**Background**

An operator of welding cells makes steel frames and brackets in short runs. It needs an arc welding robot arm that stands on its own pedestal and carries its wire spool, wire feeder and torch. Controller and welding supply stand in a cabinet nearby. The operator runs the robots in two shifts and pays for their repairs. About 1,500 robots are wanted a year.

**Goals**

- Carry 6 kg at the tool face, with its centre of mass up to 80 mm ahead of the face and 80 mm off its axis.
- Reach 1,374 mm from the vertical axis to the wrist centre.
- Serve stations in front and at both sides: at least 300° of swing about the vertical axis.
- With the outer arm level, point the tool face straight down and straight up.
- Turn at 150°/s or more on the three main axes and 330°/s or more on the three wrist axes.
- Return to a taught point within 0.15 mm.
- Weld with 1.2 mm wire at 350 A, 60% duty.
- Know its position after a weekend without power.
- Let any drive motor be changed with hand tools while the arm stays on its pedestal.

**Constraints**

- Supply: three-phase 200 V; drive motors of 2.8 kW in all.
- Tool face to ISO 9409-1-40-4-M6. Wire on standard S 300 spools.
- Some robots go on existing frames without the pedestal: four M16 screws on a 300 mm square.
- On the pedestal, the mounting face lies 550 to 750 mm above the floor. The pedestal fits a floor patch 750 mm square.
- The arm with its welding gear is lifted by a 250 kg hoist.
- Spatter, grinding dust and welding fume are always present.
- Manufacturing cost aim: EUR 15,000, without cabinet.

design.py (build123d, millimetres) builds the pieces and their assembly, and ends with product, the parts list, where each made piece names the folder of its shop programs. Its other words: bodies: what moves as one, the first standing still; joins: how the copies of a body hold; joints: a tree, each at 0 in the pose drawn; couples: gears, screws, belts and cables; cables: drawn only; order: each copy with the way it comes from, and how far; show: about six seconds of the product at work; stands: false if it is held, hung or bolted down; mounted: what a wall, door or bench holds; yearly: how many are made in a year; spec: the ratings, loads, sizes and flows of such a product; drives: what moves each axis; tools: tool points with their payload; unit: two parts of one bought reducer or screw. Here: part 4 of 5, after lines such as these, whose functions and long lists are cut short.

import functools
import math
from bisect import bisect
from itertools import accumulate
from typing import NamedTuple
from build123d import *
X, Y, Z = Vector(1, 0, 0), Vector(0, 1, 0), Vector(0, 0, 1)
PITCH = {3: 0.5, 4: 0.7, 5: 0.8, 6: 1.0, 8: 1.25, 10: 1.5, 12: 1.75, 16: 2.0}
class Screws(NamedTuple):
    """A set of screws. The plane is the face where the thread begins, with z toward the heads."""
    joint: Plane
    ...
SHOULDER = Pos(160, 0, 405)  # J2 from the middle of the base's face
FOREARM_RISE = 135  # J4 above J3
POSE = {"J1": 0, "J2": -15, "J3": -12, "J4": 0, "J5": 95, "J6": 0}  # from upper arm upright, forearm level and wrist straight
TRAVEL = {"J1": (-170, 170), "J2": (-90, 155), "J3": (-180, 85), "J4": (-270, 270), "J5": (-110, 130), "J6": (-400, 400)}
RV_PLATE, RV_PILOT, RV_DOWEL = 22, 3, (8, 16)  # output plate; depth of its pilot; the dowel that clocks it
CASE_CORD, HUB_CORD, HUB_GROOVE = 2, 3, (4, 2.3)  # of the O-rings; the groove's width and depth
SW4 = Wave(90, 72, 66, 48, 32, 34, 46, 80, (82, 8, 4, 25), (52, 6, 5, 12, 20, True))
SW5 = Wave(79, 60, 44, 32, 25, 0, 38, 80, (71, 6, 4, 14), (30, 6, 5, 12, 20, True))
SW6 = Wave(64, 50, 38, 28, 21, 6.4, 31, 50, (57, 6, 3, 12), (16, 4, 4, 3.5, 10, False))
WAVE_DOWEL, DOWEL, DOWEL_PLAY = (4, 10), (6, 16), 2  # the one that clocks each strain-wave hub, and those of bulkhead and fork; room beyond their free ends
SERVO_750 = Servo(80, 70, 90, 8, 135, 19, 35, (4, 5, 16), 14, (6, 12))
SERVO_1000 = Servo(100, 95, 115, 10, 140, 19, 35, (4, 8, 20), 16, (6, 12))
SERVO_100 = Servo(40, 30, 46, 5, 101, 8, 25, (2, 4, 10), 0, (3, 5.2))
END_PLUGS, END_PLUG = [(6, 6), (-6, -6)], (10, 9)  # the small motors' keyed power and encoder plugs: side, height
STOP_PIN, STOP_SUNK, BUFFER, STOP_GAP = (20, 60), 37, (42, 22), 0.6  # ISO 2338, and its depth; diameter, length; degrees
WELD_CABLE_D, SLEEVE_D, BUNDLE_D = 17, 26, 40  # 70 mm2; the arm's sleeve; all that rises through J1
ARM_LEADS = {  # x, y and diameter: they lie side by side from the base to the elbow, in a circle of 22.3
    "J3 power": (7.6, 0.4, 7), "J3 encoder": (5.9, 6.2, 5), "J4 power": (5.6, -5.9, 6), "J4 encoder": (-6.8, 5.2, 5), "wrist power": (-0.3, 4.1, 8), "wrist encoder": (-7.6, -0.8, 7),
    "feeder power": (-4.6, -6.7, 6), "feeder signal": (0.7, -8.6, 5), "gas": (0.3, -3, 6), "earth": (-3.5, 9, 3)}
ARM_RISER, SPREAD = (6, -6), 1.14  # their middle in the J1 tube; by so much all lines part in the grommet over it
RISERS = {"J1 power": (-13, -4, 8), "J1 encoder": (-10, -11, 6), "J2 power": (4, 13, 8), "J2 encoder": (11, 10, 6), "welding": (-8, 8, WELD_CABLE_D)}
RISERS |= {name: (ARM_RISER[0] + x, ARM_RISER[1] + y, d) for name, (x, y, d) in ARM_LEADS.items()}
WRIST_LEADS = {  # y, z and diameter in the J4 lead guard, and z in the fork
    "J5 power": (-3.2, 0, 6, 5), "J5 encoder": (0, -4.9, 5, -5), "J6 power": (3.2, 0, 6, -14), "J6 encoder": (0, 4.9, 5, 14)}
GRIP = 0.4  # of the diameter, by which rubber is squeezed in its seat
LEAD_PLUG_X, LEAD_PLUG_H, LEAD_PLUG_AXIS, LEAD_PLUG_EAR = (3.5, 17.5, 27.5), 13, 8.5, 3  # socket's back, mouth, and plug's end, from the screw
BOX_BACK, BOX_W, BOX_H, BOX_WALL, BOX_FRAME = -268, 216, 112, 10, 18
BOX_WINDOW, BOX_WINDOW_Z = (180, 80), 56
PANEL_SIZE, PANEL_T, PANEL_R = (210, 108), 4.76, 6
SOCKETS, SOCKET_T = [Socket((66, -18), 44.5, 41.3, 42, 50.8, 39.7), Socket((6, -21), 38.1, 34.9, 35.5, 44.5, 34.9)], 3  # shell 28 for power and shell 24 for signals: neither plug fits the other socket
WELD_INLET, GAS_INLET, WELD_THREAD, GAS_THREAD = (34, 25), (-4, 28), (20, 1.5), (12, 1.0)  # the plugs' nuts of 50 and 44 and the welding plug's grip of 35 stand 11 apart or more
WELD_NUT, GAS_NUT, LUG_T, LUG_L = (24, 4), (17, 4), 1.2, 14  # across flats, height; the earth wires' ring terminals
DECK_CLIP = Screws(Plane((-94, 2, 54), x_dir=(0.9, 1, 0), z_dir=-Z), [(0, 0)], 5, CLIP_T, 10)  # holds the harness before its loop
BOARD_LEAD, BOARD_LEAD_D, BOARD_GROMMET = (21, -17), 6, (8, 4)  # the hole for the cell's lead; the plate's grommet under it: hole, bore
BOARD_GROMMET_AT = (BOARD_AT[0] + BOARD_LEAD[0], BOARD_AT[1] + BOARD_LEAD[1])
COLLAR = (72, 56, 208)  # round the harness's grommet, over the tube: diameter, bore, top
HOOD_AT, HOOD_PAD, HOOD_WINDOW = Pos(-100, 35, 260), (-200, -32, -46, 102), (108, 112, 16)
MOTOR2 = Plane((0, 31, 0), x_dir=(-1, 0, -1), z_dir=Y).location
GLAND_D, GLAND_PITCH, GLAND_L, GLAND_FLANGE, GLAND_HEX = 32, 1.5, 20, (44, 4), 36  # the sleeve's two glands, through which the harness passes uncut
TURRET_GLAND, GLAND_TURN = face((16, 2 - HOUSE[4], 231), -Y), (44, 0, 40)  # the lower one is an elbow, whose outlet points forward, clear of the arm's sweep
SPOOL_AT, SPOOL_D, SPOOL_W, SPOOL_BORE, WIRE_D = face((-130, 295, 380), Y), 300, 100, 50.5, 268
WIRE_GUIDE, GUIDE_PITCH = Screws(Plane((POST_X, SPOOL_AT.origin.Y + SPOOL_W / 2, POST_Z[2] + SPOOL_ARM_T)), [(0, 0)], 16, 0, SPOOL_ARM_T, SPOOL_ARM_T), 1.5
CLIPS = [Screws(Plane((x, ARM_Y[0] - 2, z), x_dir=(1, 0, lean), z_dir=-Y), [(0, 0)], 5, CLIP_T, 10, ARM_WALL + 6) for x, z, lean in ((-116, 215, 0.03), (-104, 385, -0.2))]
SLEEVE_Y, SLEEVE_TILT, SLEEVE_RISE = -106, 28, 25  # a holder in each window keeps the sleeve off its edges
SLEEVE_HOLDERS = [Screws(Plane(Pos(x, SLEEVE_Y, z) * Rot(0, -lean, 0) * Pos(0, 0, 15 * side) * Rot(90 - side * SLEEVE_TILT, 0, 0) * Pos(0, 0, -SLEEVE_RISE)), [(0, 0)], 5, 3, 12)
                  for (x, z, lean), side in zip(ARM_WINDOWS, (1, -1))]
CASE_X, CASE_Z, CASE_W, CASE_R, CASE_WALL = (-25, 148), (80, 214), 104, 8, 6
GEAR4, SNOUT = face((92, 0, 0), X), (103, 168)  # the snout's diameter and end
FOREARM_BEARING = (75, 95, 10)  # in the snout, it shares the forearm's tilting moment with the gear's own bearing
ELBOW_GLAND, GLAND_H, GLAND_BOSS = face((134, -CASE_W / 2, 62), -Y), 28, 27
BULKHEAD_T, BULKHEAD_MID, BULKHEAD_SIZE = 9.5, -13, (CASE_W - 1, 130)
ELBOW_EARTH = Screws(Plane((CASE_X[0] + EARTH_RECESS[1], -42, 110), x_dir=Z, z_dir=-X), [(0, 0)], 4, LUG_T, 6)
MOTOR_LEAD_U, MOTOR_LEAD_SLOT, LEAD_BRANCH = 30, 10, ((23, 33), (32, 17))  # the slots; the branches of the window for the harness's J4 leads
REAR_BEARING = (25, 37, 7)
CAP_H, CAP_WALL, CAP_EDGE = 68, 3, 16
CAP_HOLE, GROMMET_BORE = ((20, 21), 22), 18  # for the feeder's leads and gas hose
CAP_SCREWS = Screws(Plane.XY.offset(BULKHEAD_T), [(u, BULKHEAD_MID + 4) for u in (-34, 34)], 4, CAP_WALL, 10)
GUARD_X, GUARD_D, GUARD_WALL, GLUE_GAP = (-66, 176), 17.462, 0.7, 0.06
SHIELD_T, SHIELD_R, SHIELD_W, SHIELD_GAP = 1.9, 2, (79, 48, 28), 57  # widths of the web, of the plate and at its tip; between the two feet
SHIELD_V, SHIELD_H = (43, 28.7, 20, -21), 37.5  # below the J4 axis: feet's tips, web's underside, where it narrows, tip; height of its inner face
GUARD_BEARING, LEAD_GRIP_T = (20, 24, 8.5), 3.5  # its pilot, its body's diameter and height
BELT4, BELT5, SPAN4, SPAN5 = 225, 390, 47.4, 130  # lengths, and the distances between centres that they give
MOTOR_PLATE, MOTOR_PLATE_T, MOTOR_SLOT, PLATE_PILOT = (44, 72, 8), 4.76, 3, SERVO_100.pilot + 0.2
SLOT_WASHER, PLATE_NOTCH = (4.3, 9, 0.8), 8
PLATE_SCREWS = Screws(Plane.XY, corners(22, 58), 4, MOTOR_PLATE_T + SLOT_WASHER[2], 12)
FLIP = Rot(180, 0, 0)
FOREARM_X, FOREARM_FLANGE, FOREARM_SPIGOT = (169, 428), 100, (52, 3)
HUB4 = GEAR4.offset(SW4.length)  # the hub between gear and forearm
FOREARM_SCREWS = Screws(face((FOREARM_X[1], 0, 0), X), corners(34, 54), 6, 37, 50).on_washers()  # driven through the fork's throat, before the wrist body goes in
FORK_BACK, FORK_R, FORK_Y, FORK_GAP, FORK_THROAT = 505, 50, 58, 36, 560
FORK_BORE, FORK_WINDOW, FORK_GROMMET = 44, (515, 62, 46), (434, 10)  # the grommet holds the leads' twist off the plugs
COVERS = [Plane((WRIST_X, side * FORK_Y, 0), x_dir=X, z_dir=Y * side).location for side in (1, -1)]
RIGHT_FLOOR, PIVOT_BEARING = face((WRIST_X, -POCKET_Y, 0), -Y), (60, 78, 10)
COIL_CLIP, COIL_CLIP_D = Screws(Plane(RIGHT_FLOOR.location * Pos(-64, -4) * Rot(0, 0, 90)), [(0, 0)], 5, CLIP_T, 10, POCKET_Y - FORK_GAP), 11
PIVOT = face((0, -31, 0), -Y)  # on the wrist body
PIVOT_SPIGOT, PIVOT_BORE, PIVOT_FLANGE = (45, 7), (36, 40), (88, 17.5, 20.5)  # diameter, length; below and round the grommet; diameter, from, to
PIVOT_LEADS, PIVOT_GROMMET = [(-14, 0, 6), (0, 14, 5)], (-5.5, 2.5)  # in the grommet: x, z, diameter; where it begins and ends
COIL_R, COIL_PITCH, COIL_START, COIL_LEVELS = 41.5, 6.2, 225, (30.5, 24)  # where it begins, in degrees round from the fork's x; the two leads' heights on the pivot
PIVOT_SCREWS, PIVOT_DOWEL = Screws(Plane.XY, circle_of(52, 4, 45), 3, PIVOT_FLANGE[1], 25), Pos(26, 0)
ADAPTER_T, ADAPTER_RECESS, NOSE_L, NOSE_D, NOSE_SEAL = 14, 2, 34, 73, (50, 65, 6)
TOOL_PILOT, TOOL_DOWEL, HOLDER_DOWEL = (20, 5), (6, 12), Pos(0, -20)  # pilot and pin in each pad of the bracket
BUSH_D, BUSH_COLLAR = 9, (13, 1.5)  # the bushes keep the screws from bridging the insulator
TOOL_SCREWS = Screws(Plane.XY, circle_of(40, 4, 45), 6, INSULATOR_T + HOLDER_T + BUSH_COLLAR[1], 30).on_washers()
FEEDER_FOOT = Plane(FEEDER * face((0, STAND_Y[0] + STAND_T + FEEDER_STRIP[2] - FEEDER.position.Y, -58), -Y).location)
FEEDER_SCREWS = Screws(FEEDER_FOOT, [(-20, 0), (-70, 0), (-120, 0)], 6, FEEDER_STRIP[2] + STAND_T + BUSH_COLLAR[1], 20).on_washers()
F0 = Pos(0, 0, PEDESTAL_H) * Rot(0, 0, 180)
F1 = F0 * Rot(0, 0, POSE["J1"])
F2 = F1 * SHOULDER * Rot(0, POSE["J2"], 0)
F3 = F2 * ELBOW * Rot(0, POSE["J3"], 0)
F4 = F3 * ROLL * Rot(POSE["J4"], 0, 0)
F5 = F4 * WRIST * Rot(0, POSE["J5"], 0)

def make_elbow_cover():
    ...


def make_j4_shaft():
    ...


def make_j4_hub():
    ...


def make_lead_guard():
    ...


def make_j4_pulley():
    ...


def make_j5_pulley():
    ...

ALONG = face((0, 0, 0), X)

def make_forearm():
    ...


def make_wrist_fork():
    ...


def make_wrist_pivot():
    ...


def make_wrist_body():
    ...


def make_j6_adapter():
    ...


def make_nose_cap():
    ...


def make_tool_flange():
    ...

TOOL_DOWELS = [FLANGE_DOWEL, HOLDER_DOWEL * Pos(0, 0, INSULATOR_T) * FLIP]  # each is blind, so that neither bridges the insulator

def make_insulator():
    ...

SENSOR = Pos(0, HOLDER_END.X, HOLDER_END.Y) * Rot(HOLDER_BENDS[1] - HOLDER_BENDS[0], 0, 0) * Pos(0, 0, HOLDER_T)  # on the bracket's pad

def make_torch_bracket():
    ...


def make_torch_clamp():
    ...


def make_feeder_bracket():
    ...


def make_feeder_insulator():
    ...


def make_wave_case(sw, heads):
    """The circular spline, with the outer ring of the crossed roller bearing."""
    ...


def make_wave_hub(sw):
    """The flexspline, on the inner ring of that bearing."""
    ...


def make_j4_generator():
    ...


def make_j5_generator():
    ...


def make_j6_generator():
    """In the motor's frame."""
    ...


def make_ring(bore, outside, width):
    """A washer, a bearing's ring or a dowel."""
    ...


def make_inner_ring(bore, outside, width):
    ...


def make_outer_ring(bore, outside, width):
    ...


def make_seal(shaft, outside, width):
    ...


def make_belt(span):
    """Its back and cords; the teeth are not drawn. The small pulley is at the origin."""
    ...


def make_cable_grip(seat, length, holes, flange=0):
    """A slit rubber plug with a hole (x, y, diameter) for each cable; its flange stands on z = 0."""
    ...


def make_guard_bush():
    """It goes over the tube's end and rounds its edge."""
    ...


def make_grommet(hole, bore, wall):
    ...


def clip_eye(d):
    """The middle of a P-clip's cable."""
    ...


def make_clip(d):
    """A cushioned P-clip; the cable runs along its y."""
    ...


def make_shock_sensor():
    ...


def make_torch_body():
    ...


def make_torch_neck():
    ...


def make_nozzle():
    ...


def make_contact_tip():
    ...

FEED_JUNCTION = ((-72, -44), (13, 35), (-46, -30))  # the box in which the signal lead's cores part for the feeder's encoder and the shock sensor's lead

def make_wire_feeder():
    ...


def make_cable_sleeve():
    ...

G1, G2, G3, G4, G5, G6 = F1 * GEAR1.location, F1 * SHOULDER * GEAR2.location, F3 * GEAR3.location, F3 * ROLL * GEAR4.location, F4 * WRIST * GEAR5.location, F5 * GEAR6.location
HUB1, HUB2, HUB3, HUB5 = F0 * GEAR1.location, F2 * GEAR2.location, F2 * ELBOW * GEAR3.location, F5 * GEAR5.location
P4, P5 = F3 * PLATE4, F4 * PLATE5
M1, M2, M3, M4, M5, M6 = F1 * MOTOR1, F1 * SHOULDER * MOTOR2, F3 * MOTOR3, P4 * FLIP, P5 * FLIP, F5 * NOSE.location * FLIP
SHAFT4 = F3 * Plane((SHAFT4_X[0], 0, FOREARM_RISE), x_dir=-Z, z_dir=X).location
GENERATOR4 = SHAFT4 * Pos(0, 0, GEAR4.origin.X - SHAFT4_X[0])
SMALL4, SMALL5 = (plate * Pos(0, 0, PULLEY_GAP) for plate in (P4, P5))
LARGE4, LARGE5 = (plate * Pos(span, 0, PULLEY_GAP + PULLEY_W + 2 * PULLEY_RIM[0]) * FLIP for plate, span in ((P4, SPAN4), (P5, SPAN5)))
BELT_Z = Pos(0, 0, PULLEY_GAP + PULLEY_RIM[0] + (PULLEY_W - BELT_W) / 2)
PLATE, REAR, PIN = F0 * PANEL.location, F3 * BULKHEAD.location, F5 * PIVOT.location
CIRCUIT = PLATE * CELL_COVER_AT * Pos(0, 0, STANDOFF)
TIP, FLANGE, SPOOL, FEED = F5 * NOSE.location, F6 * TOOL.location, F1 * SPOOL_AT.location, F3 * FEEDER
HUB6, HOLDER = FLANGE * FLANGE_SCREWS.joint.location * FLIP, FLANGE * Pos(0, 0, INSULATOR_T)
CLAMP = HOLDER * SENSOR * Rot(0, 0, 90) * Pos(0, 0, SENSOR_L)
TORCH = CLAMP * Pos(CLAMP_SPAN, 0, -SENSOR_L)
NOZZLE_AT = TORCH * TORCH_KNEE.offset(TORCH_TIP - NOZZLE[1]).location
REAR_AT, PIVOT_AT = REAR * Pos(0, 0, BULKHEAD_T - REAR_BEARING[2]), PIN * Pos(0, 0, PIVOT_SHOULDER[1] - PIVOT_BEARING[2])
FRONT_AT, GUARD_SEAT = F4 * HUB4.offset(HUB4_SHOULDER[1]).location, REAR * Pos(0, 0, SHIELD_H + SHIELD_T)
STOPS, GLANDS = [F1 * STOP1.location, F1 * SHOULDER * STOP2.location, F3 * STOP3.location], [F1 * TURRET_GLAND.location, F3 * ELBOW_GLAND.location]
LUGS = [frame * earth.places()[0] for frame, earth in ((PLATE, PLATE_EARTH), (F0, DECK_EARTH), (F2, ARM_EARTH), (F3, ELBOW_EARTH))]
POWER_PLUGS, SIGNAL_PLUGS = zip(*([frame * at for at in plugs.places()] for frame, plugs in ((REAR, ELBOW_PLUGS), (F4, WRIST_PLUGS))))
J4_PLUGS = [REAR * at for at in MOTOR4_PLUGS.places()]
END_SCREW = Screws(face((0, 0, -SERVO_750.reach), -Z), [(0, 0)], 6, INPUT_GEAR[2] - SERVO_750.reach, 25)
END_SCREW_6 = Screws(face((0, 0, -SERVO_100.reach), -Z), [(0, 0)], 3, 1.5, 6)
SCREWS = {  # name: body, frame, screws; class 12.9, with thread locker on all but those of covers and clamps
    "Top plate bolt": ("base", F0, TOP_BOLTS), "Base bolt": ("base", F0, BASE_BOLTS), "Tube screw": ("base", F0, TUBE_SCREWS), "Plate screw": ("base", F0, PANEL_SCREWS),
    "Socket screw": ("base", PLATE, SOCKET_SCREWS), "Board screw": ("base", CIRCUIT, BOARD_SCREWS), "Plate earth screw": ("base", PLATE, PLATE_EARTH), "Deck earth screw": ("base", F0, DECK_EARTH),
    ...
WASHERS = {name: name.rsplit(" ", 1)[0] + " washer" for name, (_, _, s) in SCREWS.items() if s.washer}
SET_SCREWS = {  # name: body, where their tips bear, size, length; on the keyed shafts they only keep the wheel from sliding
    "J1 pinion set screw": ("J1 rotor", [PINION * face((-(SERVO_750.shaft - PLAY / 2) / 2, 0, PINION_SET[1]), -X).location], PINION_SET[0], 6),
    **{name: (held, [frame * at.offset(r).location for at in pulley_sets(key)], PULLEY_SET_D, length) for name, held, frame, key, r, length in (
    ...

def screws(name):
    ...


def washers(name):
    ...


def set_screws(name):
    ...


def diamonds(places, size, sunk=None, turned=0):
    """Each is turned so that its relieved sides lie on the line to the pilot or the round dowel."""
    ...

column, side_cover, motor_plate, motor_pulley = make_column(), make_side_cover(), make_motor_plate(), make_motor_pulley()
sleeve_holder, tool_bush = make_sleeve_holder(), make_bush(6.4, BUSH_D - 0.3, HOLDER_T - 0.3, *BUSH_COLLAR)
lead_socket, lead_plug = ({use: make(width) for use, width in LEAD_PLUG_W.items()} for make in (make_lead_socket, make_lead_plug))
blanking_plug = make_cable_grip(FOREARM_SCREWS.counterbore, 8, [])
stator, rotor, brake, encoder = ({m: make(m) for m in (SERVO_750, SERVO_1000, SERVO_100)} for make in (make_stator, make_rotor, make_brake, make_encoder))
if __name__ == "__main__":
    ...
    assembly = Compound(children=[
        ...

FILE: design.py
        J4_PLUGS[0] * lead_socket["J4 power"],  # J4 power lead socket-1
        J4_PLUGS[0] * lead_plug["J4 power"],  # J4 power lead plug-1
        J4_PLUGS[1] * lead_socket["J4 encoder"],  # J4 encoder lead socket-1
        J4_PLUGS[1] * lead_plug["J4 encoder"],  # J4 encoder lead plug-1
        *screws("J4 socket screw"),  # J4 socket screw
        *screws("Elbow socket screw"),  # Elbow socket screw
        *screws("Wrist socket screw"),  # Wrist socket screw
        REAR * Pos(0, 0, BULKHEAD_T) * make_elbow_cover(),  # Elbow cover-1
        REAR * Pos(*CAP_HOLE[0], BULKHEAD_T + CAP_H) * make_grommet(CAP_HOLE[1], GROMMET_BORE, CAP_WALL),  # Grommet-1
        *screws("Elbow cover screw"),  # Elbow cover screw
        F4 * GEAR4.location * make_wave_case(SW4, -1),  # J4 circular spline-1
        G4 * make_wave_hub(SW4),  # J4 flexspline-1
        GENERATOR4 * make_j4_generator(),  # J4 wave generator-1
        *washers("J4 hub screw"),  # J4 hub washer
        *screws("J4 hub screw"),  # J4 hub screw
        *screws("J4 case screw"),  # J4 case screw
        F4 * HUB4.location * make_j4_hub(),  # J4 hub-1
        FRONT_AT * make_inner_ring(*FOREARM_BEARING),  # Forearm bearing inner ring-1
        FRONT_AT * make_outer_ring(*FOREARM_BEARING),  # Forearm bearing outer ring-1
        SHAFT4 * make_j4_shaft(),  # J4 shaft-1
        *set_screws("J4 shaft set screw"),  # J4 shaft set screw
        F4 * ALONG.offset(GUARD_X[0]).location * make_lead_guard(),  # Lead guard-1
        F4 * ALONG.offset(GUARD_X[1]).location * make_guard_bush(),  # Guard bush-1
        REAR_AT * make_inner_ring(*REAR_BEARING),  # Rear bearing inner ring-1
        REAR_AT * make_outer_ring(*REAR_BEARING),  # Rear bearing outer ring-1
        LARGE4 * make_j4_pulley(),  # J4 pulley-1
        *set_screws("J4 pulley set screw"),  # J4 pulley set screw
        *[at * motor_pulley for at in (SMALL4, SMALL5)],  # Motor pulley
        *set_screws("J4 motor set screw"),  # J4 motor set screw
        P4 * BELT_Z * make_belt(SPAN4),  # J4 belt-1
        *[at * motor_plate for at in (P4, P5)],  # Motor plate
        *[plate * at * make_ring(*SLOT_WASHER) for plate in (P4, P5) for at in PLATE_SCREWS.places(MOTOR_PLATE_T)],  # Slot washer
        *screws("J4 plate screw"),  # J4 plate screw
        M4 * stator[SERVO_100],  # J4 motor stator-1
        M4 * rotor[SERVO_100],  # J4 motor rotor-1
        M4 * brake[SERVO_100],  # J4 brake-1
        M4 * encoder[SERVO_100],  # J4 encoder-1
        *screws("J4 motor screw"),  # J4 motor screw

        F3 * make_feeder_bracket(),  # Feeder bracket-1
        *screws("Feeder bracket screw"),  # Feeder bracket screw
        F3 * FEEDER_FOOT.location * make_feeder_insulator(),  # Feeder insulator-1
        FEED * make_wire_feeder(),  # Wire feeder-1
        FEED * ALONG.location * make_cable_sleeve(),  # Torch cable sleeve-1
        *washers("Feeder screw"),  # Feeder washer
        *screws("Feeder screw"),  # Feeder screw

        F4 * make_forearm(),  # Forearm-1
        *screws("Forearm root screw"),  # Forearm root screw
        *screws("Forearm blank screw"),  # Forearm blank screw
        *washers("Forearm screw"),  # Forearm washer
        *screws("Forearm screw"),  # Forearm screw
        F4 * make_wrist_fork(),  # Wrist fork-1
        F4 * ALONG.offset(sum(FORK_GROMMET)).location * make_cable_grip(FORK_BORE, FORK_GROMMET[1], [(0, z, d) for _, _, d, z in WRIST_LEADS.values()]),  # Fork grommet-1
        *[F4 * at * blanking_plug for at in FOREARM_SCREWS.places(FORK_THROAT - FOREARM_X[1])],  # Blanking plug
        *[F4 * at * side_cover for at in COVERS],  # Side cover
        *screws("Left cover screw"),  # Left cover screw
        *screws("Right cover screw"),  # Right cover screw
        G5 * make_wave_case(SW5, 1),  # J5 circular spline-1
        HUB5 * make_wave_hub(SW5),  # J5 flexspline-1
        G5 * make_j5_generator(),  # J5 wave generator-1
        *diamonds([hub * sw.dowel for hub, sw in ((HUB5, SW5), (HUB6, SW6), (G4, SW4))], WAVE_DOWEL),  # Gear dowel
        *washers("J5 hub screw"),  # J5 hub washer
        *screws("J5 hub screw"),  # J5 hub screw
        *screws("J5 case screw"),  # J5 case screw
        LARGE5 * make_j5_pulley(),  # J5 pulley-1
        *set_screws("J5 pulley set screw"),  # J5 pulley set screw
        *set_screws("J5 motor set screw"),  # J5 motor set screw
        P5 * BELT_Z * make_belt(SPAN5),  # J5 belt-1
        *screws("J5 plate screw"),  # J5 plate screw
        M5 * stator[SERVO_100],  # J5 motor stator-1
        M5 * rotor[SERVO_100],  # J5 motor rotor-1
        M5 * brake[SERVO_100],  # J5 brake-1
        M5 * encoder[SERVO_100],  # J5 encoder-1
        *screws("J5 motor screw"),  # J5 motor screw
        PIN * make_wrist_pivot(),  # Wrist pivot-1
        *diamonds([PIN * PIVOT_DOWEL * FLIP], WAVE_DOWEL),  # Pivot dowel
        PIN * Pos(0, 0, PIVOT_GROMMET[1]) * make_cable_grip(PIVOT_BORE[1], PIVOT_GROMMET[1] - PIVOT_GROMMET[0], PIVOT_LEADS),  # Pivot grommet-1
        *screws("Pivot screw"),  # Pivot screw
        PIVOT_AT * make_inner_ring(*PIVOT_BEARING),  # Pivot bearing inner ring-1
        PIVOT_AT * make_outer_ring(*PIVOT_BEARING),  # Pivot bearing outer ring-1
        F4 * COIL_CLIP.joint.location * make_clip(COIL_CLIP_D),  # Coil clip-1
        *screws("Coil clip screw"),  # Coil clip screw

        F5 * make_wrist_body(),  # Wrist body-1
        TIP * make_j6_adapter(),  # J6 adapter-1
        TIP * Pos(0, 0, ADAPTER_T) * make_nose_cap(),  # Nose cap-1
        *screws("Nose screw"),  # Nose screw
        TIP * Pos(0, 0, ADAPTER_T + NOSE_L) * FLIP * make_seal(*NOSE_SEAL),  # Nose seal-1
        G6 * make_wave_case(SW6, -1),  # J6 circular spline-1
        HUB6 * make_wave_hub(SW6),  # J6 flexspline-1
        M6 * make_j6_generator(),  # J6 wave generator-1
        *screws("J6 hub screw"),  # J6 hub screw
        *screws("J6 case screw"),  # J6 case screw
        *screws("J6 gear screw"),  # J6 gear screw
        HUB6 * FLIP * make_cable_grip(SW6.bore + 1.5 * GRIP, 5, []),  # Gear plug-1
        M6 * stator[SERVO_100],  # J6 motor stator-1
        M6 * rotor[SERVO_100],  # J6 motor rotor-1
        M6 * brake[SERVO_100],  # J6 brake-1
        M6 * encoder[SERVO_100],  # J6 encoder-1
        *screws("J6 motor screw"),  # J6 motor screw
        FLANGE * make_tool_flange(),  # Tool flange-1

        *diamonds([FLANGE * at * FLIP for at in TOOL_DOWELS], TOOL_DOWEL, turned=90),  # Tool dowel
        FLANGE * make_insulator(),  # Insulator-1
        HOLDER * make_torch_bracket(),  # Torch bracket-1
        *[frame * at * tool_bush for frame, s in ((FLANGE, TOOL_SCREWS), (F3, FEEDER_SCREWS)) for at in s.places(s.seat - BUSH_COLLAR[1])],  # Insulating bush
        *washers("Tool screw"),  # Tool washer
        *screws("Tool screw"),  # Tool screw
        HOLDER * SENSOR * make_shock_sensor(),  # Shock sensor-1
        *screws("Sensor screw"),  # Sensor screw
        CLAMP * make_torch_clamp(),  # Torch clamp-1
        *screws("Clamp screw"),  # Clamp screw
        *screws("Waist screw"),  # Waist screw
        TORCH * make_torch_body(),  # Torch body-1
        TORCH * make_torch_neck(),  # Torch neck-1
        NOZZLE_AT * make_nozzle(),  # Gas nozzle-1
        NOZZLE_AT * make_contact_tip(),  # Contact tip-1
    ])


# ---------------------------------------------------------------- The product
DARK, WHITE, CREAM = "#454a50 paint", "#d6d6d1 paint", "#c6c2a6 paint"
IRON, CAST_ALU, ALU, STEEL, C45, GEAR_STEEL = "cast iron", "aluminium A356", "aluminium 6061-T6", "mild steel S235", "steel C45", "case-hardening steel 16MnCr5"
S355, HARD_ALU = "structural steel S355", "aluminium 7075-T6"
# The foundry delivers the A356 castings in temper T6; on their washers the reducers' bolts press them with 175 MPa.
COUNTS = {name: len(s.spots) for name, (_, _, s) in SCREWS.items()} | {name: len(tips) for name, (_, tips, _, _) in SET_SCREWS.items()}
COUNTS |= {washer: COUNTS[name] for name, washer in WASHERS.items()}
FASTENED = {name: held[0] for name, held in (SCREWS | SET_SCREWS).items()} | {washer: SCREWS[name][0] for name, washer in WASHERS.items()}


def point(frame, *at):
    return [round(v, 3) for v in (frame * Pos(*at)).position]


def way(frame, *along):
    return [round(v, 6) for v in ((frame * Pos(*along)).position - frame.position).normalized()]


def each(*names):
    """The copies of pieces: a name, a name with its number, or (name, count)."""
    counted = [n if isinstance(n, tuple) else (n, COUNTS.get(n, 1)) for n in names]
    return [name if name[-1].isdigit() else f"{name}-{k + 1}" for name, count in counted for k in range(count)]


def threads(s, depth=None, male=False, pitch=None):
    return [{"male": male, "d": s.size, "pitch": pitch or PITCH[s.size], "from": point(at, 0, 0, 0), "to": point(at, 0, 0, -(depth or s.thread))} for at in s.places()]


def stud(d, length, pitch=None):
    return threads(Screws(Plane.XY, [(0, 0)], d, 0, length), length, True, pitch)


def made(name, material, finish):
    return {name: {"folder": name.lower().replace(" ", "_"), "material": material, "finish": finish}}


def bought(name, what, finish="steel", grams=None, **more):
    return {name: {"bought": what, "finish": finish, **({"grams": grams} if grams else {}), **more}}


def servo(axis, m, what, grams, finish="black paint"):
    what = f"AC servo motor 200 V {what}, shaft seal, 24 V brake, 17-bit absolute encoder, {axis}"
    end = END_SCREW if m.plug else END_SCREW_6
    return (bought(f"{axis} motor stator", what, finish, 0.5 * grams) | bought(f"{axis} motor rotor", what, "steel", 0.25 * grams, threads=threads(end, 14 if m.plug else 7))
            | bought(f"{axis} brake", what, finish, 0.19 * grams) | bought(f"{axis} encoder", what, finish, 0.06 * grams))


def cycloid(axis, rv, what, grams, first, first_grams, **more):
    grams -= first_grams
    return (bought(f"{axis} reducer case", what, "blackened steel", 0.42 * grams) | bought(f"{axis} reducer carrier", what, "steel", 0.32 * grams, threads=threads(rv.hub_screws, RV_PLATE - 1))
            | bought(f"{axis} main bearing", what, "steel", 0.032 * grams) | bought(f"{axis} cycloid disc", what, "steel", 0.08 * grams) | bought(f"{axis} crankshaft", what, "steel", 0.012 * grams)
            | bought(f"{axis} {first}", what, "steel", first_grams, **more) | bought(f"{axis} O-ring", f"ORING {rv.body - 3}x{CASE_CORD}", "black rubber", material="rubber NBR"))


def wave(axis, sw, what, grams, **more):
    what = f"strain wave reducer unit {what}, ratio {sw.ratio}, sealed, with crossed roller bearing"
    return (bought(f"{axis} circular spline", what, "steel", 0.62 * grams) | bought(f"{axis} flexspline", what, "steel", 0.21 * grams, threads=threads(sw.hub_screws, 10))
            | bought(f"{axis} wave generator", what, "steel", 0.17 * grams, **more))


def bearing(name, what):
    return bought(f"{name} bearing inner ring", what) | bought(f"{name} bearing outer ring", what)


def housed(axis):
    return [f"{axis} motor stator", f"{axis} brake", f"{axis} encoder"]


def rv_case(axis):
    return [f"{axis} reducer case", (f"{axis} main bearing", 2)]


def rv_carrier(axis):
    return [f"{axis} reducer carrier", (f"{axis} cycloid disc", 2), (f"{axis} crankshaft", 3)]


SLOT_WASHERS = each(("Slot washer", 8))
BUSHES, BLANKING_PLUGS = each(("Insulating bush", 7)), each(("Blanking plug", 4))
LEAD_SOCKETS, LEAD_PLUGS = ([[f"{use} lead {half}-{k}" for use in ("Power", "Signal")] for k in (1, 2)] for half in ("socket", "plug"))  # at the elbow, at the wrist
J4_SOCKETS, J4_LEAD_PLUGS = ([f"J4 {use} lead {half}-1" for use in ("power", "encoder")] for half in ("socket", "plug"))
BODIES = {
    "base": ["Floor plate", *rv_carrier("J1"), "Hub dowel-1", "Deck O-ring", "Tube O-ring", "Grease plug-3"],
    "turret": ["Turret", *rv_case("J1"), *rv_case("J2"), *housed("J1"), *housed("J2"), "J1 O-ring", "J2 O-ring", "Centre bearing outer ring", "Tube seal", "Input seal-1", "Motor hood",
               ("Grease plug", 2), ("Stop pin", 2), ("Stop buffer", 2), ("Eye bolt", 2), "Harness grommet", "Sleeve elbow-1", "Welding gland", "Spool bracket", "Wire guide", "Spool spindle"],
    "upper arm": ["Upper arm", *rv_carrier("J2"), *rv_carrier("J3"), "Hub dowel-2", "Hub dowel-3", ("Hub O-ring", 2), ("Cable clip", 2), ("Drain plug", 2), "J2 hub cap", "J3 hub cap",
                  ("Sleeve holder", 2), "Earth lug-3"],
    "elbow": ["Elbow housing", *rv_case("J3"), *housed("J3"), *housed("J4"), "J3 O-ring", "Input seal-2", "Grease plug-4", "Stop pin-3", "Stop buffer-3", "Sleeve gland",
              "Dowel", "Diamond dowel-1", "Bulkhead", "Grommet strip", "Earth lug-4", "Belt guard", "Guard bearing", "Lead grip", *LEAD_SOCKETS[0], *LEAD_PLUGS[0], *J4_SOCKETS, *J4_LEAD_PLUGS, "Elbow cover", "Grommet",
              "J4 flexspline", "Gear dowel-3", "Forearm bearing outer ring", "Rear bearing outer ring", "Motor plate-1", *SLOT_WASHERS[:4], "J4 belt",
              "Feeder bracket", "Feeder insulator", *BUSHES[4:], "Wire feeder", "Torch cable sleeve"],
    "forearm": ["Forearm", "J4 circular spline", "J4 hub", "Forearm bearing inner ring", "Lead guard", "Guard bush", "Diamond dowel-2", "Wrist fork", "Fork grommet", *BLANKING_PLUGS, *LEAD_SOCKETS[1], *LEAD_PLUGS[1],
                ("Side cover", 2), "J5 circular spline", *housed("J5"), "Motor plate-2", *SLOT_WASHERS[4:], "J5 belt", "Pivot bearing outer ring", "Coil clip"],
    "wrist": ["Wrist body", "J5 flexspline", "Gear dowel-1", "Wrist pivot", "Pivot dowel", "Pivot grommet", "Pivot bearing inner ring",
              "J6 adapter", "Nose cap", "Nose seal", "J6 circular spline", *housed("J6")],
    "flange": ["Tool flange", "J6 flexspline", "Gear dowel-2", "Gear plug", ("Tool dowel", 2), "Insulator", "Torch bracket", *BUSHES[:4],
               "Shock sensor", "Torch clamp", "Torch body", "Torch neck", "Gas nozzle", "Contact tip"],
    "J1 centre": ["J1 centre gear", "J1 wheel", "Centre bearing inner ring"], "J1 rotor": ["J1 motor rotor", "J1 pinion"],
    "J2 rotor": ["J2 motor rotor", "J2 input gear"], "J3 rotor": ["J3 motor rotor", "J3 input gear"],
    "J4 input": ["J4 wave generator", "J4 shaft", "J4 pulley", "Rear bearing inner ring"], "J4 rotor": ["J4 motor rotor", "Motor pulley-1"],
    "J5 input": ["J5 wave generator", "J5 pulley"], "J5 rotor": ["J5 motor rotor", "Motor pulley-2"], "J6 rotor": ["J6 motor rotor", "J6 wave generator"],
    "spool": ["Spool hub", "Spool", "Welding wire", "Spool nut"],
}


def hinge(name, on, moves, frame, sign=1, **more):
    limits = {"range": [end - POSE[name] for end in TRAVEL[name]]} if name in TRAVEL else {}
    return {"name": name, "type": "hinge", "on": on, "moves": moves, "at": point(frame, 0, 0, 0), "axis": way(frame, 0, 0, sign), **limits, **more}


def put(frame, along, travel, *names):
    return {"put": [n for name in names for n in ([name] if name[0] == "@" else each(name))], "from": way(frame, *along), "travel": travel}


def first(*names):
    return {"put": each(*names)}


def screw_in(*names, deep=0):
    steps = []
    for name in names:
        if name in SET_SCREWS:
            steps += [put(tip, Z, 30, copy) for tip, copy in zip(SET_SCREWS[name][1], each(name))]
        else:
            _, frame, s = SCREWS[name]
            steps += [put(frame * s.joint.location, Z, s.length + 4 + deep, part) for part in (WASHERS.get(name), name) if part]
    return steps


def stop(k):
    return [put(STOPS[k - 1], Z, STOP_PIN[1], f"{part}-{k}") for part in ("Stop pin", "Stop buffer")]


def group(name, *steps):
    return {"group": name, "steps": list(steps)}


def motor(axis):
    return [*housed(axis), f"{axis} motor rotor"]


def gear(axis):
    return [f"{axis} circular spline", f"{axis} flexspline", f"{axis} wave generator"]


def reducer(axis, frame, inlet):
    return [first(*rv_case(axis), *rv_carrier(axis), f"{axis} {inlet}"), put(frame, Z, 40, f"{axis} O-ring")]


def belt_motor(axis, plate, k):
    return group(f"{axis} motor", first(*motor(axis)), put(plate, Z, 40, f"Motor plate-{k}"), *screw_in(f"{axis} motor screw"), put(plate, Z, 30, f"Motor pulley-{k}"), *screw_in(f"{axis} motor set screw"))


# The J1 motor's face is bedded in liquid sealant.
# The hubs' dowels are pressed into the bare pieces, by a ram that sets their lands; the reducers only slip on, so no pressing force goes through their bearings.
# The main harness is drawn in from under the base, uncut, while the swivel lies on the bench with the hood's window open, and its glands and slit grommet go on over it.
# The elbow is hung on the arm with its back open. The harness is drawn in through the sleeve's gland and out of that opening, and the earth lug is screwed down; only then do bulkhead
# and J4 motor go in. The motor's leads are plugged on the belt guard, so that it can be changed with the bulkhead in place.
# The forearm's leads are drawn through the lead guard before their contacts are snapped into the plugs; the elbow's and the wrist's covers go on when all is plugged.
ORDER = [
    first("Floor plate"), put(F0, Z, 50, "Column-1"), put(F0, Z, 650, "Column-2"), put(F0, Z, 650, "Column-3"), put(F0, Z, 50, "Head plate"),
    put(F0, Z, 20, ("Shim", 4)), put(F0, Z, 50, "Top plate"), put(F0, -Z, 20, ("Top plate washer", 4)), *screw_in("Top plate bolt"), put(F0, Z, 30, "Base dowel", "Base diamond dowel"),
    group("J1 reducer", *reducer("J1", G1, "centre gear"), put(G1, Z, 50, "J1 wheel"), *screw_in("J1 wheel screw"), put(G1, Z, 30, "Centre bearing inner ring", "Centre bearing outer ring")),
    group("base", first("Base"), put(F0, Z, 60, "Hub dowel-1"), put(F0, Z, 60, "Deck O-ring")),
    group("connector plate", first("Connector plate"), put(PLATE, Z, 40, "Power socket", "Signal socket"), *screw_in("Socket screw"), put(PLATE, Z, 30, "Welding socket", "Gas inlet", "Board grommet"),
          put(PLATE, -Z, 30, "Socket lock nut", "Inlet lock nut", "Earth lug-1"), *screw_in("Plate earth screw"), put(PLATE, Z, 20, ("Stand-off", 4)), put(PLATE, Z, 30, "Battery board"), *screw_in("Board screw")),
    group("swivel", first("Turret"), put(F1, -Z, 80, "Tube seal"), put(F1, -Z, 100, "@J1 reducer"), *screw_in("J1 case bolt"), *stop(1),
          put(F0, -Z, 100, "@base"), *screw_in("J1 hub bolt"), put(F0, -Z, 80, "Tube O-ring"), put(F0, -Z, 220, "Cable tube"), *screw_in("Tube screw"),
          put(F0, -Z, 80, "Earth lug-2", "Harness clip"), *screw_in("Deck earth screw", "Harness clip screw"),
          {"put": ["Harness grommet-1"], "path": [point(Rot(F1.orientation), *move) for move in ((0, 0, 10), (HOOD_AT.position.X, HOOD_AT.position.Y, 0), (0, 0, 80))]},
          put(F1, -Y, 40, "Sleeve elbow-1", "Welding gland"), put(PLATE, Z, 60, "@connector plate"), *screw_in("Plate screw"), put(F1, Z, 40, ("Eye bolt", 2))),
    put(F0, Z, 50, "@swivel"), put(F0, Z, 20, ("Base washer", 4)), *screw_in("Base bolt"), put(PLATE, Z, 50, "Battery cover"), *screw_in("Battery cover screw"),
    group("J1 motor", first(*motor("J1")), put(M1, -Z, 40, "J1 pinion"), *screw_in("J1 pinion set screw")),
    put(M1, Z, 120, "@J1 motor"), *screw_in("J1 motor screw"), put(F1, Z, 100, "Motor hood"), *screw_in("Hood screw"),
    put(F1, Z, 30, "Grease plug-2"), put(F0, -Y, 40, "Grease plug-3"), put(F1, -Y, 40, "Grease plug-1"), *stop(2),
    group("J2 reducer", *reducer("J2", G2, "input gear")),
    put(G2, -Z, 80, "Input seal-1"), put(G2, -Z, 90, "@J2 reducer"), *screw_in("J2 case bolt"), put(M2, Z, 150, *motor("J2")), *screw_in("J2 motor screw", "J2 gear screw"),
    group("upper arm", first("Upper arm"), put(G2, Z, 40, "Hub dowel-2", "Hub dowel-3"), put(G2, Z, 40, ("Hub O-ring", 2)), put(F2, -Y, 60, "Earth lug-3"), *screw_in("Arm earth screw", "Arm blank screw"),
          *(put(F2 * at.joint.location, Z, 70, f"Sleeve holder-{k + 1}") for k, at in enumerate(SLEEVE_HOLDERS)), *screw_in("Lower holder screw", "Upper holder screw")),
    put(G2, -Z, 60, "@upper arm"), *screw_in("J2 hub bolt"),
    *(put(F2 * at.joint.location, Z, 20, f"Cable clip-{k + 1}") for k, at in enumerate(CLIPS)), *screw_in("Lower clip screw", "Upper clip screw"),
    group("J3 reducer", *reducer("J3", G3, "input gear")),
    group("J4 shaft", first("J4 shaft"), put(G4, -Z, 40, "Rear bearing inner ring", "Rear bearing outer ring")),
    group("lead guard", first("Lead guard"), put(G4, Z, 20, "Guard bush")),
    group("forearm", first("J4 hub"), put(G4, Z, 30, "Forearm bearing inner ring", "Forearm bearing outer ring"), put(G4, Z, 250, "@lead guard"),
          put(G4, Z, 30, "Forearm"), *screw_in("Forearm root screw", "Forearm blank screw"), put(G4, Z, 20, "Diamond dowel-2"),
          put(G4, -Z, 220, *gear("J4")), *screw_in("J4 case screw"), put(G4, -Z, 170, "@J4 shaft"), *screw_in("J4 shaft set screw")),
    belt_motor("J4", P4, 1),
    group("belt guard", first("Belt guard"), put(REAR, Z, 20, "Guard bearing"), *screw_in("Guard bearing screw"),
          put(REAR, Y, 30, *LEAD_SOCKETS[0]), *screw_in("Elbow socket screw"), put(REAR, -Y, 30, *J4_SOCKETS), *screw_in("J4 socket screw")),
    group("elbow", first("Elbow housing"), put(G4, Z, 90, "Gear dowel-3"), put(G3, -Z, 80, "Input seal-2"),
          put(G3, -Z, 90, "@J3 reducer"), *screw_in("J3 case bolt"), put(M3, Z, 110, *motor("J3")), *screw_in("J3 motor screw", "J3 gear screw"),
          put(F3, -X, 20, "Grease plug-4", "Dowel", "Diamond dowel-1"), *stop(3), *screw_in("Elbow blank screw"), put(G4, Z, 250, "@forearm"), *screw_in("J4 hub screw")),
    put(G3, Z, 80, "@elbow"), *screw_in("J3 hub bolt"), put(F2, -Y, 40, ("Drain plug", 2)), put(F2, -Y, 20, "J2 hub cap", "J3 hub cap"), *screw_in("J2 cap screw", "J3 cap screw"),
    put(F3, -Y, 30, "Sleeve gland"), put(REAR, Z, 20, "Earth lug-4"), *screw_in("Elbow earth screw"),
    group("bulkhead", first("Bulkhead"), put(REAR, Z, 20, "Grommet strip")), put(REAR, Z, 60, "@bulkhead"), *screw_in("Bulkhead screw"),
    put(REAR, Z, 130, "@J4 motor"), put(REAR, Z, 40, *SLOT_WASHERS[:4]), *screw_in("J4 plate screw"), put(REAR, Z, 30, "J4 pulley"), *screw_in("J4 pulley set screw"), {"put": ["J4 belt-1"], "in_place": "wound"},
    put(REAR, Z, 40, "@belt guard"), *screw_in("Belt guard screw"), put(REAR, Z, 20, *J4_LEAD_PLUGS),
    group("fork", first("Wrist fork"), put(F4, -X, 30, "Fork grommet")),
    put(F4, X, 30, "@fork"), *screw_in("Forearm screw", deep=240), put(F4, X, 160, *BLANKING_PLUGS),
    group("tool flange", first("Tool flange"), put(HUB6, Z, 20, "Gear dowel-2")),
    group("J6 drive", first("J6 adapter"), put(TIP, -Z, 40, *motor("J6")), *screw_in("J6 motor screw"), put(TIP, Z, 30, *gear("J6")), *screw_in("J6 case screw", "J6 gear screw"),
          put(TIP, Z, 20, "Gear plug"), put(TIP, Z, 20, "@tool flange"), *screw_in("J6 hub screw")),
    group("wrist body", first("Wrist body"), put(G5, Z, 30, "Gear dowel-1"), put(TIP, Z, 130, "@J6 drive"), put(TIP, Z, 60, "Nose cap"), *screw_in("Nose screw"), put(TIP, Z, 30, "Nose seal")),
    belt_motor("J5", P5, 2),
    put(F4, X, 130, "@wrist body"), put(G5, Z, 50, *gear("J5")), *screw_in("J5 case screw"), *screw_in("J5 hub screw", deep=60),
    group("pivot", first("Wrist pivot"), put(PIN, -Z, 20, "Pivot dowel"), put(PIN, -Z, 30, "Pivot bearing inner ring", "Pivot bearing outer ring")),
    put(PIN, Z, 50, "@pivot"), *screw_in("Pivot screw"),
    put(P5, Z, 140, "@J5 motor"), put(P5, Z, 30, *SLOT_WASHERS[4:]), *screw_in("J5 plate screw"), put(P5, Z, 30, "J5 pulley"), *screw_in("J5 pulley set screw"), {"put": ["J5 belt-1"], "in_place": "wound"},
    put(PIN, Z, 40, "Pivot grommet", "Coil clip", *LEAD_SOCKETS[1], *LEAD_PLUGS[1]), *screw_in("Coil clip screw", "Wrist socket screw"), put(REAR, Z, 20, "Lead grip", *LEAD_PLUGS[0]),
    put(P5, Z, 30, "Side cover-1"), put(PIN, Z, 30, "Side cover-2"), *screw_in("Left cover screw", "Right cover screw"), put(REAR, Z, 50, "Elbow cover"), put(REAR, Z, 20, "Grommet"), *screw_in("Elbow cover screw"),
    put(F3, Z, 30, "Feeder bracket"), *screw_in("Feeder bracket screw"), put(F3, -Y, 20, *BUSHES[4:]), put(F3, Y, 100, "Feeder insulator"), put(F3, Y, 60, "Wire feeder"), *screw_in("Feeder screw"), put(FEED, X, 30, "Torch cable sleeve"),
    group("insulator", first("Insulator"), put(FLANGE, -Z, 20, "Tool dowel-1"), put(FLANGE, Z, 20, "Tool dowel-2")),
    group("torch holder", first("Torch bracket"), put(CLAMP, Z, 20, "Shock sensor"), *screw_in("Sensor screw"), put(CLAMP, Z, 60, "Torch clamp"),
          put(CLAMP, Z, 130, "Torch body", "Torch neck", "Gas nozzle", "Contact tip"), *screw_in("Waist screw", "Clamp screw"), put(HOLDER, Z, 12, *BUSHES[:4])),
    put(FLANGE, Z, 20, "@insulator"), put(FLANGE, Z, 30, "@torch holder"), *screw_in("Tool screw"),
    put(F1, Y, 30, "Spool bracket"), *screw_in("Spool bracket screw"), put(F1, Z, 50, "Wire guide"),
    put(SPOOL, Z, 20, "Spool spindle", "Spool hub"), *screw_in("Spindle bolt"), put(SPOOL, Z, 130, "Spool", "Welding wire"), put(SPOOL, Z, 30, "Spool nut"),
]


def cable(d, finish, *runs):
    """Each run: a body, its frame, and (point, direction) along the way."""
    through = [[name, point(frame, *at), way(frame, *along)] for name, frame, *spots in runs for at, along in spots]
    return {"d": d, "finish": finish, "through": [b for a, b in zip([None, *through], through) if not a or math.dist(a[1], b[1]) > 0.4]}


def bent(r, *corners):
    """(point, direction) along the straights between corners, which are rounded by r."""
    points = [Vector(c) for c in corners]
    ways = [(b - a).normalized() for a, b in zip(points, points[1:])]
    spots = [(points[0], ways[0])]
    for corner, u, v in zip(points[1:], ways, ways[1:]):
        angle, axis = u.get_angle(v), Axis((0, 0, 0), u.cross(v))
        inward, count = axis.direction.cross(u) * r, math.ceil(angle / 31)
        centre = corner - u * r * math.tan(math.radians(angle / 2)) + inward
        spots += [(centre - inward.rotate(axis, angle * k / count), u.rotate(axis, angle * k / count)) for k in range(count + 1)]
    return [*spots, (points[-1], ways[-1])]


def carried(across, *runs, twist=0):
    """(body, plane) across a bundle at each spot of its runs; the planes' x begins as across, and turns by twist degrees in all."""
    spots, planes = [(name, point(frame, *at), Vector(way(frame, *along))) for name, frame, *spots in runs for at, along in spots], []
    for (name, at, along), (_, _, before) in zip(spots, [spots[0], *spots]):
        if before.cross(along).length > 1e-4:
            across = across.rotate(Axis((0, 0, 0), before.cross(along)), before.get_angle(along))
        planes.append((name, Plane(at, across, along)))
        across = across.rotate(Axis((0, 0, 0), along), twist / (len(spots) - 1))
    return planes


def beside(planes, x, y):
    """The runs of the line that has this place in a bundle."""
    return [(name, at.location, ((x, y, 0), Z)) for name, at in planes]


BEND = 3.3  # of a line that lies still, in diameters
LOOP_R, LOOP_Z, RISE_R, TOP_R, GLAND_R, NECK_R = 48, 25, 46, 26.5, 35, 33  # of the bundle's middle: round under the deck, up into the tube, over into the turret's gland, in it, and in the elbow
CLIP_EYE = (DECK_CLIP.joint.location * Pos(clip_eye(BUNDLE_D))).position
BASE_WAY = carried(Z, ("base", F0, (CLIP_EYE, DECK_CLIP.joint.y_dir),
                       *bent(LOOP_R, CLIP_EYE, (-29, -2 * LOOP_R, LOOP_Z), *((RISE_R + LOOP_R, y, LOOP_Z) for y in (-2 * LOOP_R, 0)), (RISE_R, 0, LOOP_Z))[1:],
                       *bent(RISE_R, (RISE_R, 0, LOOP_Z), (0, 0, LOOP_Z), (0, 0, LOOP_Z + RISE_R))))
OVER = Vector(*ARM_RISER) * SPREAD + Z * (COLLAR[2] + TOP_R)
TURRET_WAY = carried(Vector(way(F1, *X)), ("turret", F1, *bent(TOP_R, OVER - Z * TOP_R, OVER, OVER - Y * TOP_R)))

LOWER_HOLDER, UPPER_HOLDER = ((holder.joint.offset(SLEEVE_RISE).origin, holder.joint.y_dir) for holder in SLEEVE_HOLDERS)
LOWER_SPAN = (("turret", F1, ((157, -154, 286), (0.6, 0, 1))), ("upper arm", F2, ((-26, -146, 85), (-0.5, 0.1, 0.9))))
IN_ARM = ("upper arm", F2, LOWER_HOLDER, ((-76, -90, 244), (0, 0.1, 1)), ((-69, -90, 346), (0.1, -0.1, 1)), UPPER_HOLDER)
UPPER_SPAN = (("upper arm", F2, ((-60, -194, 517), (0.1, -0.7, 0.9)), ((-12, -231, 605), (1, 0, 0.9))), ("elbow", F3, ((95, -185, 82), (0.9, 1, -0.1))))
OUTLET, INLET = ("turret", GLANDS[0], (GLAND_TURN, X)), ("elbow", GLANDS[1], ((0, 0, GLAND_H), -Z))
NECK_TURN = ELBOW_GLAND.origin + Y * (GLAND_L - 6 + NECK_R)
LOWER_WAY = carried(TURRET_WAY[-1][1].x_dir, ("turret", GLANDS[0], *bent(GLAND_R, (0, 0, -GLAND_L), (0, 0, GLAND_TURN[2]), GLAND_TURN)), *LOWER_SPAN, IN_ARM[:3])
ARM_WAY = carried(LOWER_WAY[-1][1].x_dir, IN_ARM, twist=-130)[1:]
UPPER_WAY = carried(ARM_WAY[-1][1].x_dir, (*IN_ARM[:2], UPPER_HOLDER), *UPPER_SPAN, INLET, ("elbow", F3, *bent(NECK_R, NECK_TURN - Y * NECK_R, NECK_TURN, NECK_TURN - X * NECK_R)))[1:]


def rising(start, name):
    """From the connector plate through the deck's clip, round the loop that takes J1's twist, and up the tube through the turret's grommet."""
    x, y, _ = RISERS[name]
    return ("base", F0, (start, X)), *beside(BASE_WAY, x, y), ("turret", F1, *(((SPREAD * x, SPREAD * y, COLLAR[2] - z), Z) for z in (8, 0)))


def in_turret(name, *corners):
    """On from the turret's grommet, round these corners."""
    x, y, d = RISERS[name]
    start = Vector(SPREAD * x, SPREAD * y, COLLAR[2])
    return "turret", F1, *bent(BEND * d, start, start + Z * (BEND * d + 1), *corners)


def in_well(name, encoder=False):
    """A J2 lead's way up the tower, and through the window into the motor's well."""
    (x, y, z), _ = to_plug("turret", M2, SERVO_1000, encoder)[2]
    return in_turret(name, (60, 45, 250 + 12 * (not encoder)), *((SHOULDER * MOTOR2 * Pos(at)).position for at in ((150, y, 30), (x, y, 30), (x, y, z))))


def from_pins(socket, name):
    """A lead's place at the back of a socket."""
    (u, v), (x, y, _) = SOCKETS[socket].at, RISERS[name]
    return INSIDE, u + 0.8 * y, BOX_WINDOW_Z - v + 0.8 * x


def to_sleeve(start, name):
    """One of the arm's leads from the base to the lower holder."""
    x, y, _ = ARM_LEADS[name]
    return *rising(start, name), *beside(TURRET_WAY, SPREAD * x, SPREAD * y), *beside(LOWER_WAY, x, y)


def to_neck(name, run, *corners):
    """On to the elbow's neck, where the leads part: after a straight run, each goes round its own corners."""
    x, y, d = ARM_LEADS[name]
    start = (F3.inverse() * UPPER_WAY[-1][1].location * Pos(x, y)).position
    return *beside(ARM_WAY[-1:] + UPPER_WAY, x, y), ("elbow", F3, *bent(BEND * d, start, start - X * run, *corners))


def arm_lead(name, finish, start, neck, *runs):
    x, y, d = ARM_LEADS[name]
    return cable(d, finish, *to_sleeve(start, name), *beside(ARM_WAY[:-1], x, y), *to_neck(name, *neck), *runs)


def to_feeder(run, y, hole):
    """Under the belt guard, and out through this place in the cover's grommet."""
    (u, v), back = CAP_HOLE[0], CASE_X[0] - BULKHEAD_T - CAP_H
    return run, (14, y, 100), (-66, y, 100), *((back + x, u + hole[0], FOREARM_RISE - v + hole[1]) for x in (11, -6))


def to_plug(name, frame, m, encoder=False):
    """The last stretch to a large motor's power or encoder plug."""
    return name, frame, ((m.side / 2 + m.plug / 2, -12, 0.8 * m.length + 4) if encoder else (m.side / 2 + m.plug / 2, 14, 0.56 * m.length - 22), Z)


def to_end_plug(name, frame, k, along):
    """The last stretch to a small motor's power (0) or encoder (1) plug."""
    side, height = END_PLUG
    return name, frame, (Vector(*END_PLUGS[k], SERVO_100.length + height - side / 2 + 1) - along * (side / 2 - 1), along)


def at_plug(name, frame, end, y=0):
    """The back of a lead's socket (0), or the end of its plug (2)."""
    return name, frame, ((LEAD_PLUG_X[end], y, LEAD_PLUG_AXIS + 1), X)


def j4_lead(k, d, finish):
    """The J4 motor's power (0) or encoder (1) lead: from its plug on the belt guard, past the cover's well, through plate and bulkhead, and along the motor."""
    side, top = (1, -1)[k], BULKHEAD_T + CAP_H - 12
    plug, end = ((REAR.inverse() * frame * Pos(*at)).position for _, frame, (at, _) in (at_plug("elbow", J4_PLUGS[k], 2), to_end_plug("elbow", M4, k, Y * -side)))
    u = side * MOTOR_LEAD_U
    return cable(d, finish, ("elbow", REAR, *bent(BEND * d, plug, (plug.X, plug.Y, top), (side * 21, CAP_SCREWS.spots[0][1] - 4, top), (u, -SPAN4, top), (u, -SPAN4, -20), (u, end.Y, end.Z), end)))


def to_wrist(name):
    """From its plug at the elbow, through the grip and the lead guard, along the forearm, and through the fork's grommet to the right cover."""
    y, z, d, fork_z = WRIST_LEADS[name]
    _, plug, (at, _) = at_plug("elbow", (POWER_PLUGS if "power" in name else SIGNAL_PLUGS)[0], 2, -3.2 if "J5" in name else 3.2)
    start, grip = (F3.inverse() * plug * Pos(*at)).position, CASE_X[0] - SHIELD_H - SHIELD_T - GUARD_BEARING[2]
    back = grip - BEND * d - 2 * (z > 0)
    return (("elbow", F3, *bent(BEND * d, start, (back, start.Y, start.Z), (back, y, FOREARM_RISE + z), (grip + LEAD_GRIP_T, y, FOREARM_RISE + z))),
            ("forearm", F4, ((GUARD_X[1], y, z), X), *bent(BEND * d, (FORK_GROMMET[0], 0, fork_z), (489, 0, fork_z), (489, -36, fork_z))))


def to_wrist_socket(name, plugs):
    """Out of the J5 motor's window, and beside it to its socket."""
    (_, _, d, z), (_, plug, (at, _)) = WRIST_LEADS[name], at_plug("forearm", plugs[1], 0)
    end = (F4.inverse() * plug * Pos(*at)).position
    return "forearm", F4, *bent(BEND * d, (489, -36, z), (489, end.Y, z), (end.X - 7, end.Y, end.Z), end)


def coiled(k, plugs, *corners):
    """The J6 motor's power (0) or encoder (1) lead: from its plug through the clip, round the coil, down through the pivot's grommet, and round these corners to the motor."""
    (x, y, d), level, outer = PIVOT_LEADS[k], COIL_LEVELS[k], COIL_START + POSE["J5"]
    hole, eye = math.hypot(x, y), clip_eye(COIL_CLIP_D) + Z * (COIL_CLIP_D - d) / 2 * (1, -1)[k]
    sweep = 360 + (math.degrees(math.atan2(-y, -x)) - outer) % 360
    turns, inner = [sweep * i / 20 for i in range(20)], COIL_R - COIL_PITCH * sweep / 360
    plug, clip = ((F4.inverse() * at).position for at in (plugs[1] * Pos(LEAD_PLUG_X[2], 0, LEAD_PLUG_AXIS + 1), F4 * COIL_CLIP.joint.location * Pos(eye)))
    *down, gripped = bent((inner + hole) * math.tan(math.pi / 8), (inner, 0, level), (inner, inner + hole, level), (-hole, 0, level), (-hole, 0, PIVOT_GROMMET[1]))
    last, end = PIN * Rot(0, 0, outer + sweep), (F5.inverse() * M6 * Pos(to_end_plug("wrist", M6, k, -Z)[2][0])).position
    return (("forearm", F4, *bent(BEND * d, plug, plug + X * (8, 16)[k], clip - X * (12, 20)[k], clip)),
            *(("forearm", PIN * Rot(0, 0, outer + a), ((COIL_R - COIL_PITCH * a / 360, 0, level), Y)) for a in turns), ("forearm", last, *down), ("wrist", last, gripped),
            ("wrist", F5, *bent(BEND * d, (x, PIVOT.origin.Y - PIVOT_GROMMET[0], y), *corners, end)))


def to_torch(y):
    """The bow of the torch cable over the forearm, or so far beside it."""
    return ("elbow", F3, ((425, y - 20, 410), (1, -0.4, 0.15)), ((590, y - 120, 388), (1, -0.35, -0.6))), ("forearm", F4, ((735, y - 125, 72), (0.6, 0.35, -0.7)), ((828, y - 28, -40), (0.4, 0.45, -0.8)))


RUBBER, INSIDE, POWER, SIGNAL = "black rubber", BOX_BACK - PANEL_T + 22, 0, 1
ORANGE, GREEN, EARTH = "orange rubber", "green rubber", "#9acd32 rubber"
COIL = Pos(SPOOL_AT.origin.X, WIRE_GUIDE.joint.origin.Y, SPOOL_AT.origin.Z) * Rot(0, -15, 0)  # its x points to where the wire leaves
# Supply, all from the cabinet, whose two-channel stop circuit (pendant stop, enabling switch, door, shock sensor) drops the amplifiers and the brakes' 24 V:
#   200 V three-phase from six servo amplifiers, on the power socket (13 A pins, two for each phase of J2): J1 and J3 4 A, 12 A peak; J2 6 A, 19 A peak; J4 to J6 1.1 A, 3.3 A peak;
#   the cabinet has the breaker and the fuses, and each amplifier trips on overload of its motor
#   earth from the power socket to lugs on the plate, the base, the upper arm and the elbow, and by a core in each motor's lead to its frame and the link that carries it
#   24 V 2.4 A for the six brakes, each from its own output, in the motors' power leads; 24 V 0.3 A for the gas valve and 42 V 3 A for the feeder motor, in the feeder's power lead
#   5 V 0.6 A and the serial lines of the six encoders, on the signal socket
#   the feeder's encoder (5 V, A, B, 0 V) and the shock sensor's two break contacts (24 V), in the eight cores of the feeder's signal lead, from the signal socket to the feeder's junction box,
#   where the sensor's four-core lead joins it
#   3.6 V 0.4 mA from the cell on the battery board to the encoders, spliced into their leads behind the signal socket
#   welding current, 350 A at 60% duty in 70 mm2, on the welding socket, and back by the work's own lead; shielding gas, 25 l/min, on the gas inlet
# Power socket, 36 of 37 pins: 21 phases, 6 brakes and 2 for their return, 2 feeder motor, 2 gas valve, 3 earth.
# Signal socket, 23 of 24 pins: 12 serial lines, 4 for 5 V and 0 V, 2 feeder encoder, 4 shock sensor, 1 screen.
# J1 and J2 have their own leads. Those of J3, J4, the wrist and the feeder, the gas hose and the earth wire run on uncut, loose beside each other in the sleeve, to the elbow.
# J1 twists its lines over the 0.6 m between the deck's clip and the turret's grommet, J4 its leads over the 0.5 m between grip and fork, and J5 winds and unwinds the J6 motor's coil.
# Between their clips, holders and grommets the lines hang free.
CABLES = [
    cable(8, ORANGE, *rising(from_pins(POWER, "J1 power"), "J1 power"), in_turret("J1 power", (-62, -8, 235), (-80, -8, 256))),
    cable(6, GREEN, *rising(from_pins(SIGNAL, "J1 encoder"), "J1 encoder"), in_turret("J1 encoder", (-106, -16, 229), (-106, -8, 270)), to_plug("turret", M1, SERVO_750, True)),
    cable(8, ORANGE, *rising(from_pins(POWER, "J2 power"), "J2 power"), in_well("J2 power")),
    cable(6, GREEN, *rising(from_pins(SIGNAL, "J2 encoder"), "J2 encoder"), in_well("J2 encoder", True)),
    arm_lead("J3 power", ORANGE, from_pins(POWER, "J3 power"), (26, (24, 24, 74), (14, 44, 47), (14, 70, 47)), to_plug("elbow", M3, SERVO_750)),
    arm_lead("J3 encoder", GREEN, from_pins(SIGNAL, "J3 encoder"), (30, (14, 16, 79), (8, 42, 50), (-2, 70, 47)), to_plug("elbow", M3, SERVO_750, True)),
    arm_lead("J4 power", ORANGE, from_pins(POWER, "J4 power"), (32, (24, 32, 118), (-25, 32, 118)), at_plug("elbow", J4_PLUGS[0], 0)),
    arm_lead("J4 encoder", GREEN, from_pins(SIGNAL, "J4 encoder"), (28, (24, -32, 118), (-25, -32, 118)), at_plug("elbow", J4_PLUGS[1], 0)),
    arm_lead("wrist power", ORANGE, from_pins(POWER, "wrist power"), (36, (10, -18, 99), (-25, -18, 99)), at_plug("elbow", POWER_PLUGS[0], 0)),
    arm_lead("wrist encoder", GREEN, from_pins(SIGNAL, "wrist encoder"), (26, (24, -2, 99), (-25, -2, 99)), at_plug("elbow", SIGNAL_PLUGS[0], 0)),
    arm_lead("gas", "blue rubber", (INSIDE - 10, GAS_INLET[0], BOX_WINDOW_Z - GAS_INLET[1]), to_feeder(36, 10, (-4.5, 0)),
             ("elbow", F3, ((-172, 34, 180), (-0.3, 0.1, 1))), ("elbow", FEED, ((-190, 42, -36), (1, 0, 0.3)), ((-33, 40, -32), X))),
    arm_lead("feeder power", RUBBER, from_pins(POWER, "feeder power"), to_feeder(26, 17, (1.5, 4)), ("elbow", F3, ((-150, 6, 176), (-0.1, -0.5, 1))), ("elbow", FEED, ((-230, -40, -14), Z))),
    arm_lead("feeder signal", RUBBER, from_pins(SIGNAL, "feeder signal"), to_feeder(30, 23, (3, -3)),
             ("elbow", F3, ((-160, 25, 180), (-0.2, 0, 1))), ("elbow", FEED, ((-190, 26, -38), (1, 0, 0.2)), ((FEED_JUNCTION[0][0], 24, -38), X))),
    # the earth wire leaves the sleeve inside the upper arm, loops through the lug there, and goes on to the elbow
    cable(3, EARTH, *to_sleeve(from_pins(POWER, "earth"), "earth"), ("upper arm", F2, ((-100, -86, 232), -X), ((-116, -82, 212), -Z), ((-98, -79, 158), (0.2, 0, -1))), ("upper arm", LUGS[2], ((0, LUG_L, 2), -Y))),
    cable(3, EARTH, ("upper arm", LUGS[2], ((0, LUG_L, 2), Y)), ("upper arm", F2, ((-102, -74, 162), Z), ((-96, -72, 260), (0.2, 0, 1))), *beside(ARM_WAY[1:-1], *ARM_LEADS["earth"][:2]),
          *to_neck("earth", 28, (16, -18, 110), (-21, -16, 110), (-21, ELBOW_EARTH.joint.origin.Y + LUG_L, 110))),
    cable(3, EARTH, ("base", LUGS[0], *bent(10, (0, LUG_L, 2), (0, LUG_L + 10, 2), (0, LUG_L + 10, 32), (-28, 16, 32), (-28, 16, 17)))),
    cable(3, EARTH, ("base", F0, ((INSIDE, SOCKETS[POWER].at[0] + 14, BOX_WINDOW_Z - SOCKETS[POWER].at[1]), X), ((-140, 56, 54), (1, -0.2, 0)), ((-66, 44, 60), (1, -0.6, 0.1))), ("base", LUGS[1], ((0, LUG_L, 2), -Y))),
    cable(3, "red rubber", ("base", CIRCUIT, ((23, 1, 10), Z), ((22, -8, 19), -Y), ((*BOARD_LEAD, 10), -Z)), ("base", PLATE, ((*BOARD_GROMMET_AT, -18), -Z), ((-20, -19, -36), X), ((-6, -21, -17), Z))),
    cable(SLEEVE_D, "#232323 rubber", OUTLET, *LOWER_SPAN, IN_ARM, *UPPER_SPAN, INLET),
